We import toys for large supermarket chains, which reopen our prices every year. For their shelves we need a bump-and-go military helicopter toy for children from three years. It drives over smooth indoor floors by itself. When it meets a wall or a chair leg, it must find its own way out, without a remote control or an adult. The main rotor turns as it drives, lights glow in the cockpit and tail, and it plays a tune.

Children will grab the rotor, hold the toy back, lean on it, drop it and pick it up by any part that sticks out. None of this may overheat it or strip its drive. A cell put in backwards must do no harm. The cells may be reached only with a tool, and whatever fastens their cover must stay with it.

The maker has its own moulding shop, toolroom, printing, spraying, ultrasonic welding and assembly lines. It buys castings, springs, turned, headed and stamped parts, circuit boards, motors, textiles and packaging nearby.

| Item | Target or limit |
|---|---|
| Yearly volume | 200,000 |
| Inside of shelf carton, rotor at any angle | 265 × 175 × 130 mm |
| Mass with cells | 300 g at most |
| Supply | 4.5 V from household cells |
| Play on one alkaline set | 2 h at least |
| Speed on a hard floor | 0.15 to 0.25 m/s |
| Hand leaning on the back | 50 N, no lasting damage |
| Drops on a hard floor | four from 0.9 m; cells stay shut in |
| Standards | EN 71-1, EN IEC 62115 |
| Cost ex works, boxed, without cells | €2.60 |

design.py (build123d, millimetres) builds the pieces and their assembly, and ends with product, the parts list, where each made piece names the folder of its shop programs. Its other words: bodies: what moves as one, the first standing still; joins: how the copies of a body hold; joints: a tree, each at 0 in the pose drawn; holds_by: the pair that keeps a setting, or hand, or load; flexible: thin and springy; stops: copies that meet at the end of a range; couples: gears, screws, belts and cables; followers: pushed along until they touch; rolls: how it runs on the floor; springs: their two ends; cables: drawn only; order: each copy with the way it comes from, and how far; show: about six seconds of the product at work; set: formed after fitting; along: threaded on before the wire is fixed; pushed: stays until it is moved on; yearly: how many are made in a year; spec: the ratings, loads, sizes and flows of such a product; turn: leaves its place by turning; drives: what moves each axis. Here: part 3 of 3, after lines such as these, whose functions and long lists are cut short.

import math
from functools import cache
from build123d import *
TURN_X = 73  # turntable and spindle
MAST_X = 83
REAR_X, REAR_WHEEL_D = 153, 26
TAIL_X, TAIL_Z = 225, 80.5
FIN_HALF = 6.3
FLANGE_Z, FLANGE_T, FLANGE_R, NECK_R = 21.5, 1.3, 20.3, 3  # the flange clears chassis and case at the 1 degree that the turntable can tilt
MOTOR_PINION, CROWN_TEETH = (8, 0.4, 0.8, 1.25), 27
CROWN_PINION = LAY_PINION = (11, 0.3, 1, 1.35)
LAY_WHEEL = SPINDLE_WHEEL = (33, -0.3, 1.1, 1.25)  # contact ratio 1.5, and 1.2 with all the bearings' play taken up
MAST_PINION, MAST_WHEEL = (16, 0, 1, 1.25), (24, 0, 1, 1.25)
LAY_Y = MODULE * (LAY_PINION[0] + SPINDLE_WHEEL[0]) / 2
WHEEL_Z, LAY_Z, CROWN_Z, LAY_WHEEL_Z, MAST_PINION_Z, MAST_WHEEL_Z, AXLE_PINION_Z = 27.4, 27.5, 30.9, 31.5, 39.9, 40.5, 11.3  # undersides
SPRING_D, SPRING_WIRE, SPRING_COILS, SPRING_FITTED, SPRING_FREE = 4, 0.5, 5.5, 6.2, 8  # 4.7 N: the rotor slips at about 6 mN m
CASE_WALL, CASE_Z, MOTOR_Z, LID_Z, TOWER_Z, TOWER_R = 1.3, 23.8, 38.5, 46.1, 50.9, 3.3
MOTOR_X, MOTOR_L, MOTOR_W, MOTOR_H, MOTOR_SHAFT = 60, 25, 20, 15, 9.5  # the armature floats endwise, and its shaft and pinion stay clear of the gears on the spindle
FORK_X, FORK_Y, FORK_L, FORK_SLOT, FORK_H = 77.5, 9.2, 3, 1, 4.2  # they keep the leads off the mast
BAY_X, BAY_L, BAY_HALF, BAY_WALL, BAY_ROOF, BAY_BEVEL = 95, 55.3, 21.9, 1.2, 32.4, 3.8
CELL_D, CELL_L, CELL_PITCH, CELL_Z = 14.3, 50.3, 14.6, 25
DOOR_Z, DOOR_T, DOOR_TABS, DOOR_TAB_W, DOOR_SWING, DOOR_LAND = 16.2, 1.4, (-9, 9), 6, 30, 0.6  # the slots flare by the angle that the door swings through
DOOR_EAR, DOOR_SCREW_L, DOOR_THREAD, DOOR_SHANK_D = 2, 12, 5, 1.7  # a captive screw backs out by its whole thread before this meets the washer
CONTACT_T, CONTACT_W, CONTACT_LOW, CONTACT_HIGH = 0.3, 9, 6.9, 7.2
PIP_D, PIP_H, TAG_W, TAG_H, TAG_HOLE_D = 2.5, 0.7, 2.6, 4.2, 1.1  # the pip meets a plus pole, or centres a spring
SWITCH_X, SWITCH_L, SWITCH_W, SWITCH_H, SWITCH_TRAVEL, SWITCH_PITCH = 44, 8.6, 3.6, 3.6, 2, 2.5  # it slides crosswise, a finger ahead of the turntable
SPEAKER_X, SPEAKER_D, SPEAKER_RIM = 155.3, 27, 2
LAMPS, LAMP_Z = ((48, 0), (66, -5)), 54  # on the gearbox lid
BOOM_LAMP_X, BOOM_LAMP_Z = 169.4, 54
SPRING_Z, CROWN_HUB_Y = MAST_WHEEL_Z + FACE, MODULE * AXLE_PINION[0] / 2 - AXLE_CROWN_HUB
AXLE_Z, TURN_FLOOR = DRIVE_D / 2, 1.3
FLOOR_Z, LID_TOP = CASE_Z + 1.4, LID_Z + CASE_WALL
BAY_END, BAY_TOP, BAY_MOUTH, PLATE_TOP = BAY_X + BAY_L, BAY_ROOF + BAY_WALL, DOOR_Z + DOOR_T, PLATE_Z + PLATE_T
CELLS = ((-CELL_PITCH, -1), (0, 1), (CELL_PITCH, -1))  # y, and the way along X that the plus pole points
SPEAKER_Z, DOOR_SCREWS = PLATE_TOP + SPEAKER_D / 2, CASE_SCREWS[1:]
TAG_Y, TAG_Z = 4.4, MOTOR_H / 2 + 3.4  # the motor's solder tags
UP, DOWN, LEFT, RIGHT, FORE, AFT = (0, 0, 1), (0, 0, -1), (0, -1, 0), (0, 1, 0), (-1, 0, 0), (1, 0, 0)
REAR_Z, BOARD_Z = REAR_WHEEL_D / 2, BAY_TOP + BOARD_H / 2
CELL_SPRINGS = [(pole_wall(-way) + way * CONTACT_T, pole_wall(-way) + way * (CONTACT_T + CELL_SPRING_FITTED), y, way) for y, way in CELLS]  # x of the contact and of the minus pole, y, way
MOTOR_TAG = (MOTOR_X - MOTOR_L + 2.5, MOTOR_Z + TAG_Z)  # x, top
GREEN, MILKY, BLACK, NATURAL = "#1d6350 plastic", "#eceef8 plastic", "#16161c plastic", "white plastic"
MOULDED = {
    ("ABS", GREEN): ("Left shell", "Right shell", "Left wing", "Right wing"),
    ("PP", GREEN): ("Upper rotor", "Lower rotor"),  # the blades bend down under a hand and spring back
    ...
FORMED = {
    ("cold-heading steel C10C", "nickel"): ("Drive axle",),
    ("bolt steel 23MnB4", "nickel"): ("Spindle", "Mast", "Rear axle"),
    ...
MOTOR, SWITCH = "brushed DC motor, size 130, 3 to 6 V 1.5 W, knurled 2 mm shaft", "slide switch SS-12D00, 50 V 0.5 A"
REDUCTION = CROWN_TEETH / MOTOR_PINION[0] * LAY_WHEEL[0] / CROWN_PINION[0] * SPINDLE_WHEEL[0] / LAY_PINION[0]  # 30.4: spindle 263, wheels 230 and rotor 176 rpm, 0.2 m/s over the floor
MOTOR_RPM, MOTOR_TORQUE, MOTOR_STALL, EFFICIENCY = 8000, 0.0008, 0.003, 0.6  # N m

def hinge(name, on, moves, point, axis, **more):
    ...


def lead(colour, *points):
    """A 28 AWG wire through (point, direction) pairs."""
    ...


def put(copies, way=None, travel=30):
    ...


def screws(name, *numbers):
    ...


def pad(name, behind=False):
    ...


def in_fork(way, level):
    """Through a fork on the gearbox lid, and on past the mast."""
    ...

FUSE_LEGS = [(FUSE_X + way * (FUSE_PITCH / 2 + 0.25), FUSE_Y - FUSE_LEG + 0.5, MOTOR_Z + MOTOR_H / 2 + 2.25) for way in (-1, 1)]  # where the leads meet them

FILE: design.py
TAG_HOLE_Z, PIN_TOP = CELL_Z + CONTACT_HIGH + TAG_H - TAG_W / 2, PLATE_TOP + 6.4
SPRUNG_CONTACTS = ((1, "Bridge contact-2"), (2, "Bridge contact-1"), (3, "End contact-2"))  # each cell's minus pole

product = {
    "name": "Bump-and-go military helicopter toy",
    "yearly": 200000,
    "pieces": {
        **{name: {"folder": name.lower().replace(" ", "_"), "material": material, "finish": finish, **({"set": True} if name.endswith("shell") else {})}
           for (material, finish), names in (MOULDED | FORMED).items() for name in names},
        "Screw": {"bought": "TAPPING 2.3x8"},
        "Small screw": {"bought": "TAPPING 2x7"},
        "Tail washer": {"bought": "ISO7089 M2"},
        "Door screw": {"bought": "captive pan-head tapping screw 2.3 x 12, 5 of thread on a 1.7 shank", "material": "steel", "finish": "zinc steel", "grams": 0.4,
                       "threads": [{"male": True, "d": 2.3, "pitch": -1, "from": (0, 0, DOOR_THREAD - DOOR_SCREW_L), "to": (0, 0, -DOOR_SCREW_L)}]},
        "Retaining washer": {"bought": "screw retaining washer 1.7 x 4 x 0.5", "material": "PA6", "finish": NATURAL, "grams": 0.01, "flexible": True},  # it springs over the thread and closes on the shank
        "Gear pin": {"bought": "ISO2338 2x20"},
        "Cell": {"bought": "CELL AA", "grams": 23},
        "Lamp": {"bought": "LED 3"},
        "Motor": {"bought": MOTOR, "material": "steel", "finish": "zinc steel", "grams": 16.2},  # the armature's mass is counted with the can
        "Motor shaft": {"bought": MOTOR, "material": "steel", "finish": "steel", "grams": 0.8},
        "Motor capacitor": {"bought": "ceramic disc capacitor 100 nF 50 V", "material": "ceramic", "finish": "#c8782d plastic", "grams": 0.1},
        "Motor fuse": {"bought": "resettable fuse, leaded disc, holds 0.5 A, trips by 1 A", "material": "PE", "finish": "#d8a020 plastic", "grams": 0.3},
        "Speaker": {"bought": "loudspeaker 27 mm, 8 ohm 0.25 W", "material": "steel", "finish": "zinc steel", "grams": 4},
        "Switch": {"bought": SWITCH, "material": "steel", "finish": "zinc steel", "grams": 0.3},
        "Switch slider": {"bought": SWITCH, "material": "PA6", "finish": BLACK, "grams": 0.05},
    },
    "bodies": {
        "frame": ["Left shell-1"],
        "turntable": ["Carrier-1", "Turntable drum-1", "Screw-1", "Screw-2"],
        "drive axle": ["Drive axle-1", "Axle crown gear-1", "Drive wheel-1", "Drive wheel-2", "Tyre-1", "Tyre-2"],
        "spindle": ["Spindle-1", "Axle pinion-1", "Spindle gear-1", "Mast pinion-1"],
        "lay gear": ["Lay gear-1"],
        "crown gear": ["Crown gear-1"],
        "armature": ["Motor shaft-1", "Motor pinion-1"],
        "rotor": ["Mast-1", "Clutch disc-1", "Clutch spring-1", "Mast head-1", "Lower rotor-1", "Upper rotor-1", "Small screw-8"],
        "mast gear": ["Mast gear-1"],
        "rear axle": ["Rear axle-1", "Rear wheel-1", "Rear wheel-2", "Rear tread-1", "Rear tread-2"],
        "tail rotor": ["Tail rotor-1", "Tail washer-1", "Small screw-7"],
        "slider": ["Switch slider-1"],
    },
    "joins": [
        *([f"{hand} wing-1", f"{hand} shell-1", "snap"] for hand in ("Left", "Right")),
        *(["Left shell-1", copy, "stake"] for copy in ("Cockpit glazing-1", "Left boom glazing-1")),
        *(["Right shell-1", copy, "stake"] for copy in ("Right cockpit glazing-1", "Right boom glazing-1")),
        *([copy, "Spindle-1", "press"] for copy in ("Axle pinion-1", "Spindle gear-1", "Mast pinion-1")),
        *([copy, "Mast-1", "press"] for copy in ("Clutch disc-1", "Mast head-1")),
        *([copy, "Drive axle-1", "press"] for copy in ("Axle crown gear-1", "Drive wheel-1", "Drive wheel-2")),
        *([f"Tyre-{k}", f"Drive wheel-{k}", "press"] for k in (1, 2)),
        *([f"Rear wheel-{k}", "Rear axle-1", "press"] for k in (1, 2)),
        *([f"Rear tread-{k}", f"Rear wheel-{k}", "press"] for k in (1, 2)),
        *([f"Retaining washer-{k}", "Battery door-1", "press"] for k in (1, 2)),
        *([f"Cell spring-{k}", plate, "solder"] for k, plate in SPRUNG_CONTACTS),
        ["Motor pinion-1", "Motor shaft-1", "press"],
        ["Motor capacitor-1", "Motor-1", "solder"],
        ["Motor fuse-1", "Motor-1", "glue"],
        *([copy, "Chassis-1", "glue"] for copy in ("Board-1", "Speaker-1")),
        *([f"Lamp-{k}", "Gearbox lid-1", "glue"] for k in (1, 2)),
        ["Lamp-3", "Left shell-1", "glue"],
    ],
    "joints": [
        hinge("turntable", "frame", "turntable", (TURN_X, 0, FLANGE_Z), UP),  # on the spindle, whose drag helps it round
        hinge("drive wheels", "turntable", "drive axle", (TURN_X, 0, AXLE_Z), LEFT),
        hinge("spindle", "frame", "spindle", (TURN_X, 0, LID_Z), UP),
        hinge("lay gear", "frame", "lay gear", (TURN_X, LAY_Y, CROWN_Z), UP),
        hinge("crown gear", "frame", "crown gear", (TURN_X, 0, CROWN_Z + 4), UP),
        hinge("motor", "frame", "armature", (MOTOR_X, 0, MOTOR_Z), AFT),
        hinge("main rotor", "frame", "mast gear", (MAST_X, 0, MAST_WHEEL_Z), DOWN),  # it is the mast that runs in the frame, and the gear on the mast
        hinge("clutch", "mast gear", "rotor", (MAST_X, 0, MAST_WHEEL_Z), UP, holds_by=["Mast gear-1", "Clutch disc-1"]),
        hinge("rear wheels", "frame", "rear axle", (REAR_X, 0, REAR_Z), LEFT),
        hinge("tail rotor", "frame", "tail rotor", (TAIL_X, -FIN_HALF, TAIL_Z), LEFT),  # spun by a finger
        {"name": "switch", "type": "slide", "on": "frame", "moves": "slider", "at": (SWITCH_X, 0, PLATE_TOP), "axis": RIGHT, "range": [0, SWITCH_TRAVEL], "holds_by": ["Switch slider-1", "Switch-1"]},
    ],
    "stops": [{"joint": "switch", "at": end, "between": ["Switch slider-1", "Switch-1"]} for end in (0, SWITCH_TRAVEL)],
    "couples": [
        {"follows": "lay gear", "drive": "spindle", "ratio": -SPINDLE_WHEEL[0] / LAY_PINION[0], "between": ["Lay gear-1", "Spindle gear-1"]},
        {"follows": "crown gear", "drive": "lay gear", "ratio": -LAY_WHEEL[0] / CROWN_PINION[0], "between": ["Crown gear-1", "Lay gear-1"]},
        {"follows": "motor", "drive": "crown gear", "ratio": -CROWN_TEETH / MOTOR_PINION[0], "between": ["Motor pinion-1", "Crown gear-1"]},
        {"follows": "main rotor", "drive": "spindle", "ratio": MAST_PINION[0] / MAST_WHEEL[0], "between": ["Mast gear-1", "Mast pinion-1"]},
    ],
    # The last stage is a differential: the spindle's pinion turns the wheels, or the whole turntable when they are blocked.
    "followers": [{"joint": "drive wheels", "between": ["Axle crown gear-1", "Axle pinion-1"], "pushed": True}],  # a mesh of 14 to 16 teeth that follows spindle less turntable
    "springs": [{"copy": "Clutch spring-1", "from": ["mast gear", (MAST_X, 0, SPRING_Z)], "to": ["rotor", (MAST_X, 0, SPRING_Z + SPRING_FITTED)]},
                *({"copy": f"Cell spring-{k}", "from": ["frame", (seat, y, CELL_Z)], "to": ["frame", (pole, y, CELL_Z)]} for k, (seat, pole, y, _) in enumerate(CELL_SPRINGS, 1))],
    "drives": [{"joint": "spindle", "by": ["Motor-1", "Motor shaft-1"], "rated": round(MOTOR_TORQUE * REDUCTION * EFFICIENCY, 3), "peak": round(MOTOR_STALL * REDUCTION * EFFICIENCY, 3),
                "speed": round(6 * MOTOR_RPM / REDUCTION)}],
    "rolls": {"along": FORE, "wheels": [["drive wheels", "Tyre-1"], ["rear wheels", "Rear tread-1"]], "driven_by": "drive wheels"},

    # One rail: 4.5 V from three AA cells, 0.3 to 0.5 A running and 1 A at the start, through the slide switch (the only stop). A reversed cell stops on the contacts' hooks and leaves it open.
    # Motor: pads M1, 0.2 to 0.3 A, through a resettable fuse on its can that holds 0.5 A and trips by 1 A when cold, and 0.36 and 0.72 A at 50 degrees, so that a stall opens it once the can is warm.
    # Chip: through a resettable fuse on the board, which holds 0.35 A and trips by 0.75 A, and a diode. Lamps: its outputs through 150 ohm, pads D1 to D3. Speaker: a transistor and 15 ohm, pads LS1.
    # There is no brake, encoder or sensor, and no wire crosses a joint.
    "cables": [
        lead("red", ((BAY_X, -CELL_PITCH, TAG_HOLE_Z), FORE), ((88, -12.8, 32), (-1, 0, -0.6)), ((76, -13.6, 28), FORE), ((56, -13.2, 27.6), FORE), ((51, -7, 27.6), RIGHT), ((SWITCH_X + 0.2, SWITCH_PITCH, PIN_TOP - 0.6), FORE)),
        lead("red", ((SWITCH_X + 0.2, 0, PIN_TOP - 1.2), AFT), ((48.4, -6, 25.4), LEFT), ((58, -18.6, 27), AFT), ((86, -20.8, 32), (1, 0, 0.4)), ((98, -18.6, 35.6), (1, 0.3, 0)), ((122, -9, 36.2), (1, 0.2, 0)), pad("J1.1")),
        lead("black", ((BAY_END - CONTACT_T, CELL_PITCH, TAG_HOLE_Z), FORE), pad("J1.2", True)),
        lead("red", ((MOTOR_TAG[0] + 1, -TAG_Y, MOTOR_TAG[1] - 0.6), (1, -0.2, 0)), (FUSE_LEGS[0], AFT)),
        lead("red", (FUSE_LEGS[1], (1, -0.2, 0)), ((64, -FORK_Y, LID_TOP + 0.8), AFT), *in_fork(-1, 0), ((120, -3.6, 37.6), (1, 0, -0.3)), pad("M1.1")),
        lead("black", ((MOTOR_TAG[0] + 1, TAG_Y, MOTOR_TAG[1] - 0.6), (1, 0.2, 0)), ((60, FORK_Y, LID_TOP + 0.8), AFT), *in_fork(1, 0), ((120, 3.6, 37.6), (1, 0, -0.3)), pad("M1.2")),
        *(lead(colour, ((LAMPS[0][0] + 0.2, way * 0.8, LAMP_Z - 3.6), AFT), ((LAMPS[0][0] + 5, way * 0.6, LAMP_Z - 3.4), AFT), *in_fork(1, level), pad(name))
          for colour, way, level, name in (("yellow", -1, 2, "D1.2"), ("white", 1, 1, "D1.1"))),
        *(lead(colour, ((LAMPS[1][0] + 0.2, LAMPS[1][1] + way * 0.8, LAMP_Z - 3.6), AFT), ((LAMPS[1][0] + 3, LAMPS[1][1] + way * 0.6, LAMP_Z - 3.6), (1, -0.1, 0)), *in_fork(-1, level), pad(name))
          for colour, way, level, name in (("yellow", -1, 1, "D2.2"), ("white", 1, 2, "D2.1"))),
        *(lead(colour, ((BOOM_LAMP_X - 4, way * 1.25, BOOM_LAMP_Z), FORE), pad(name, True)) for colour, way, name in (("yellow", -1, "D3.2"), ("white", 1, "D3.1"))),
        *(lead("blue", ((SPEAKER_X + SPEAKER_RIM - 3.4, way * 2.5, SPEAKER_Z + 8.5), FORE), pad(name, True)) for way, name in ((-1, "LS1.1"), (1, "LS1.2"))),
    ],
    "order": [
        {"group": "spindle", "steps": [put("Spindle-1"), put("Spindle gear-1", UP, 24)]},
        *({"group": f"wheel {k}", "steps": [put(f"Drive wheel-{k}"), put(f"Tyre-{k}", way, 8)]} for k, way in ((1, LEFT), (2, RIGHT))),
        *({"group": f"rear wheel {k}", "steps": [put(f"Rear wheel-{k}"), put(f"Rear tread-{k}", way, 15)]} for k, way in ((1, RIGHT), (2, LEFT))),
        {"group": "axle", "steps": [put("Drive axle-1"), put("Axle crown gear-1", RIGHT, 15), put("@wheel 1", LEFT, 8), put("@wheel 2", RIGHT, 8)]},
        {"group": "motor", "steps": [put("Motor-1, Motor shaft-1"), put("Motor pinion-1", AFT, 10)]},
        {"group": "mast", "steps": [put("Mast-1"), put("Clutch spring-1", DOWN, 26), put("Mast gear-1", DOWN, 20), put("Clutch disc-1", DOWN, 18)]},
        {"group": "lid", "steps": [put("@mast"), put("Gearbox lid-1", UP, 70), put("Mast head-1", UP, 16)]},  # the head is pressed on with the mast's foot on the anvil
        {"group": "gearbox", "steps": [
            put("Gearbox case-1"), put("@spindle", UP, 30), put("Gear pin-1", UP, 20), put("Lay gear-1", UP, 24), put("Crown gear-1", UP, 20), put("@motor", UP, 20),
            put("Mast pinion-1", UP, 12),  # the spindle's foot stands free under the case, on the anvil
            put("@lid", UP, 28), put(screws("Screw", 6, 7, 8), UP, 15), put("Carrier-1", DOWN, 15),
            put("Axle pinion-1", DOWN, 10),  # the spindle's top stands proud of the lid, on the anvil
            put("@axle", DOWN, 15), put("Turntable drum-1", DOWN, 25), put("Screw-1, Screw-2", DOWN, 22), put("Motor capacitor-1", UP, 8), put("Motor fuse-1", UP, 8), put("Lamp-1, Lamp-2", UP, 8)]},
        *({"group": f"contact {k}", "steps": [put(plate), put(f"Cell spring-{k}", (CELLS[k - 1][1], 0, 0), 5)]} for k, plate in SPRUNG_CONTACTS),
        {"group": "left side", "steps": [put("Left shell-1"), put("Left wing-1", LEFT, 22), put("Cockpit glazing-1, Left boom glazing-1", RIGHT), put("Lamp-3", RIGHT, 10),
                                         put("Tail rotor-1", LEFT, 10), put("Tail washer-1", RIGHT, 10), put("Small screw-7", RIGHT, 15)]},
        {"group": "right side", "steps": [put("Right shell-1"), put("Right wing-1", RIGHT, 22), put("Right cockpit glazing-1, Right boom glazing-1", LEFT)]},
        {"group": "door", "steps": [put("Battery door-1"), put("Retaining washer-1, Retaining washer-2", UP, 5)]},
        put("Chassis-1"), put("End contact-1", DOWN, 25), *(put(f"@contact {k}", DOWN, 25) for k, _ in SPRUNG_CONTACTS), put("Switch-1, Switch slider-1", UP, 15),
        put("@gearbox", UP, 45), put(screws("Screw", 3, 4, 5), UP, 15), put("Board-1", UP, 15), put("Speaker-1", UP, 25),
        put("@left side", LEFT, 45), put("@right side", RIGHT, 45), put(screws("Small screw", 1, 2, 3, 4, 5, 6), RIGHT, 35),
        put("Rear axle-1", LEFT, 65), put("@rear wheel 1", LEFT, 15), put("@rear wheel 2", RIGHT, 15),
        put("Lower rotor-1", UP, 15), put("Upper rotor-1", UP, 10), put("Small screw-8", UP, 12),
        *(put(f"Cell-{k}", DOWN, 22) for k in (1, 2, 3)),
        {"put": ["@door"], "turn": {"at": (BAY_END, 0, DOOR_Z), "axis": LEFT, "angle": 20}, "path": [[-2.8, 0, -1], [0, 0, -15]]},
        put("Door screw-1, Door screw-2", DOWN, 15),  # driven through their washers, and captive from then on
    ],
    "show": [
        {"move": {"tail rotor": 200}, "seconds": 0.5},
        {"move": {"switch": SWITCH_TRAVEL}, "seconds": 0.3},
        {"light": True, "seconds": 0.2},
        {"move": {"spindle": 1440}, "seconds": 2, "steady": True},
        {"move": {"spindle": 1800, "turntable": 360}, "seconds": 1.4, "steady": True},
        {"move": {"spindle": 2880}, "seconds": 1.6, "steady": True},
    ],
    "spec": {"size": [239, 142, 114], "grams": 250, "volts": 4.5},
}
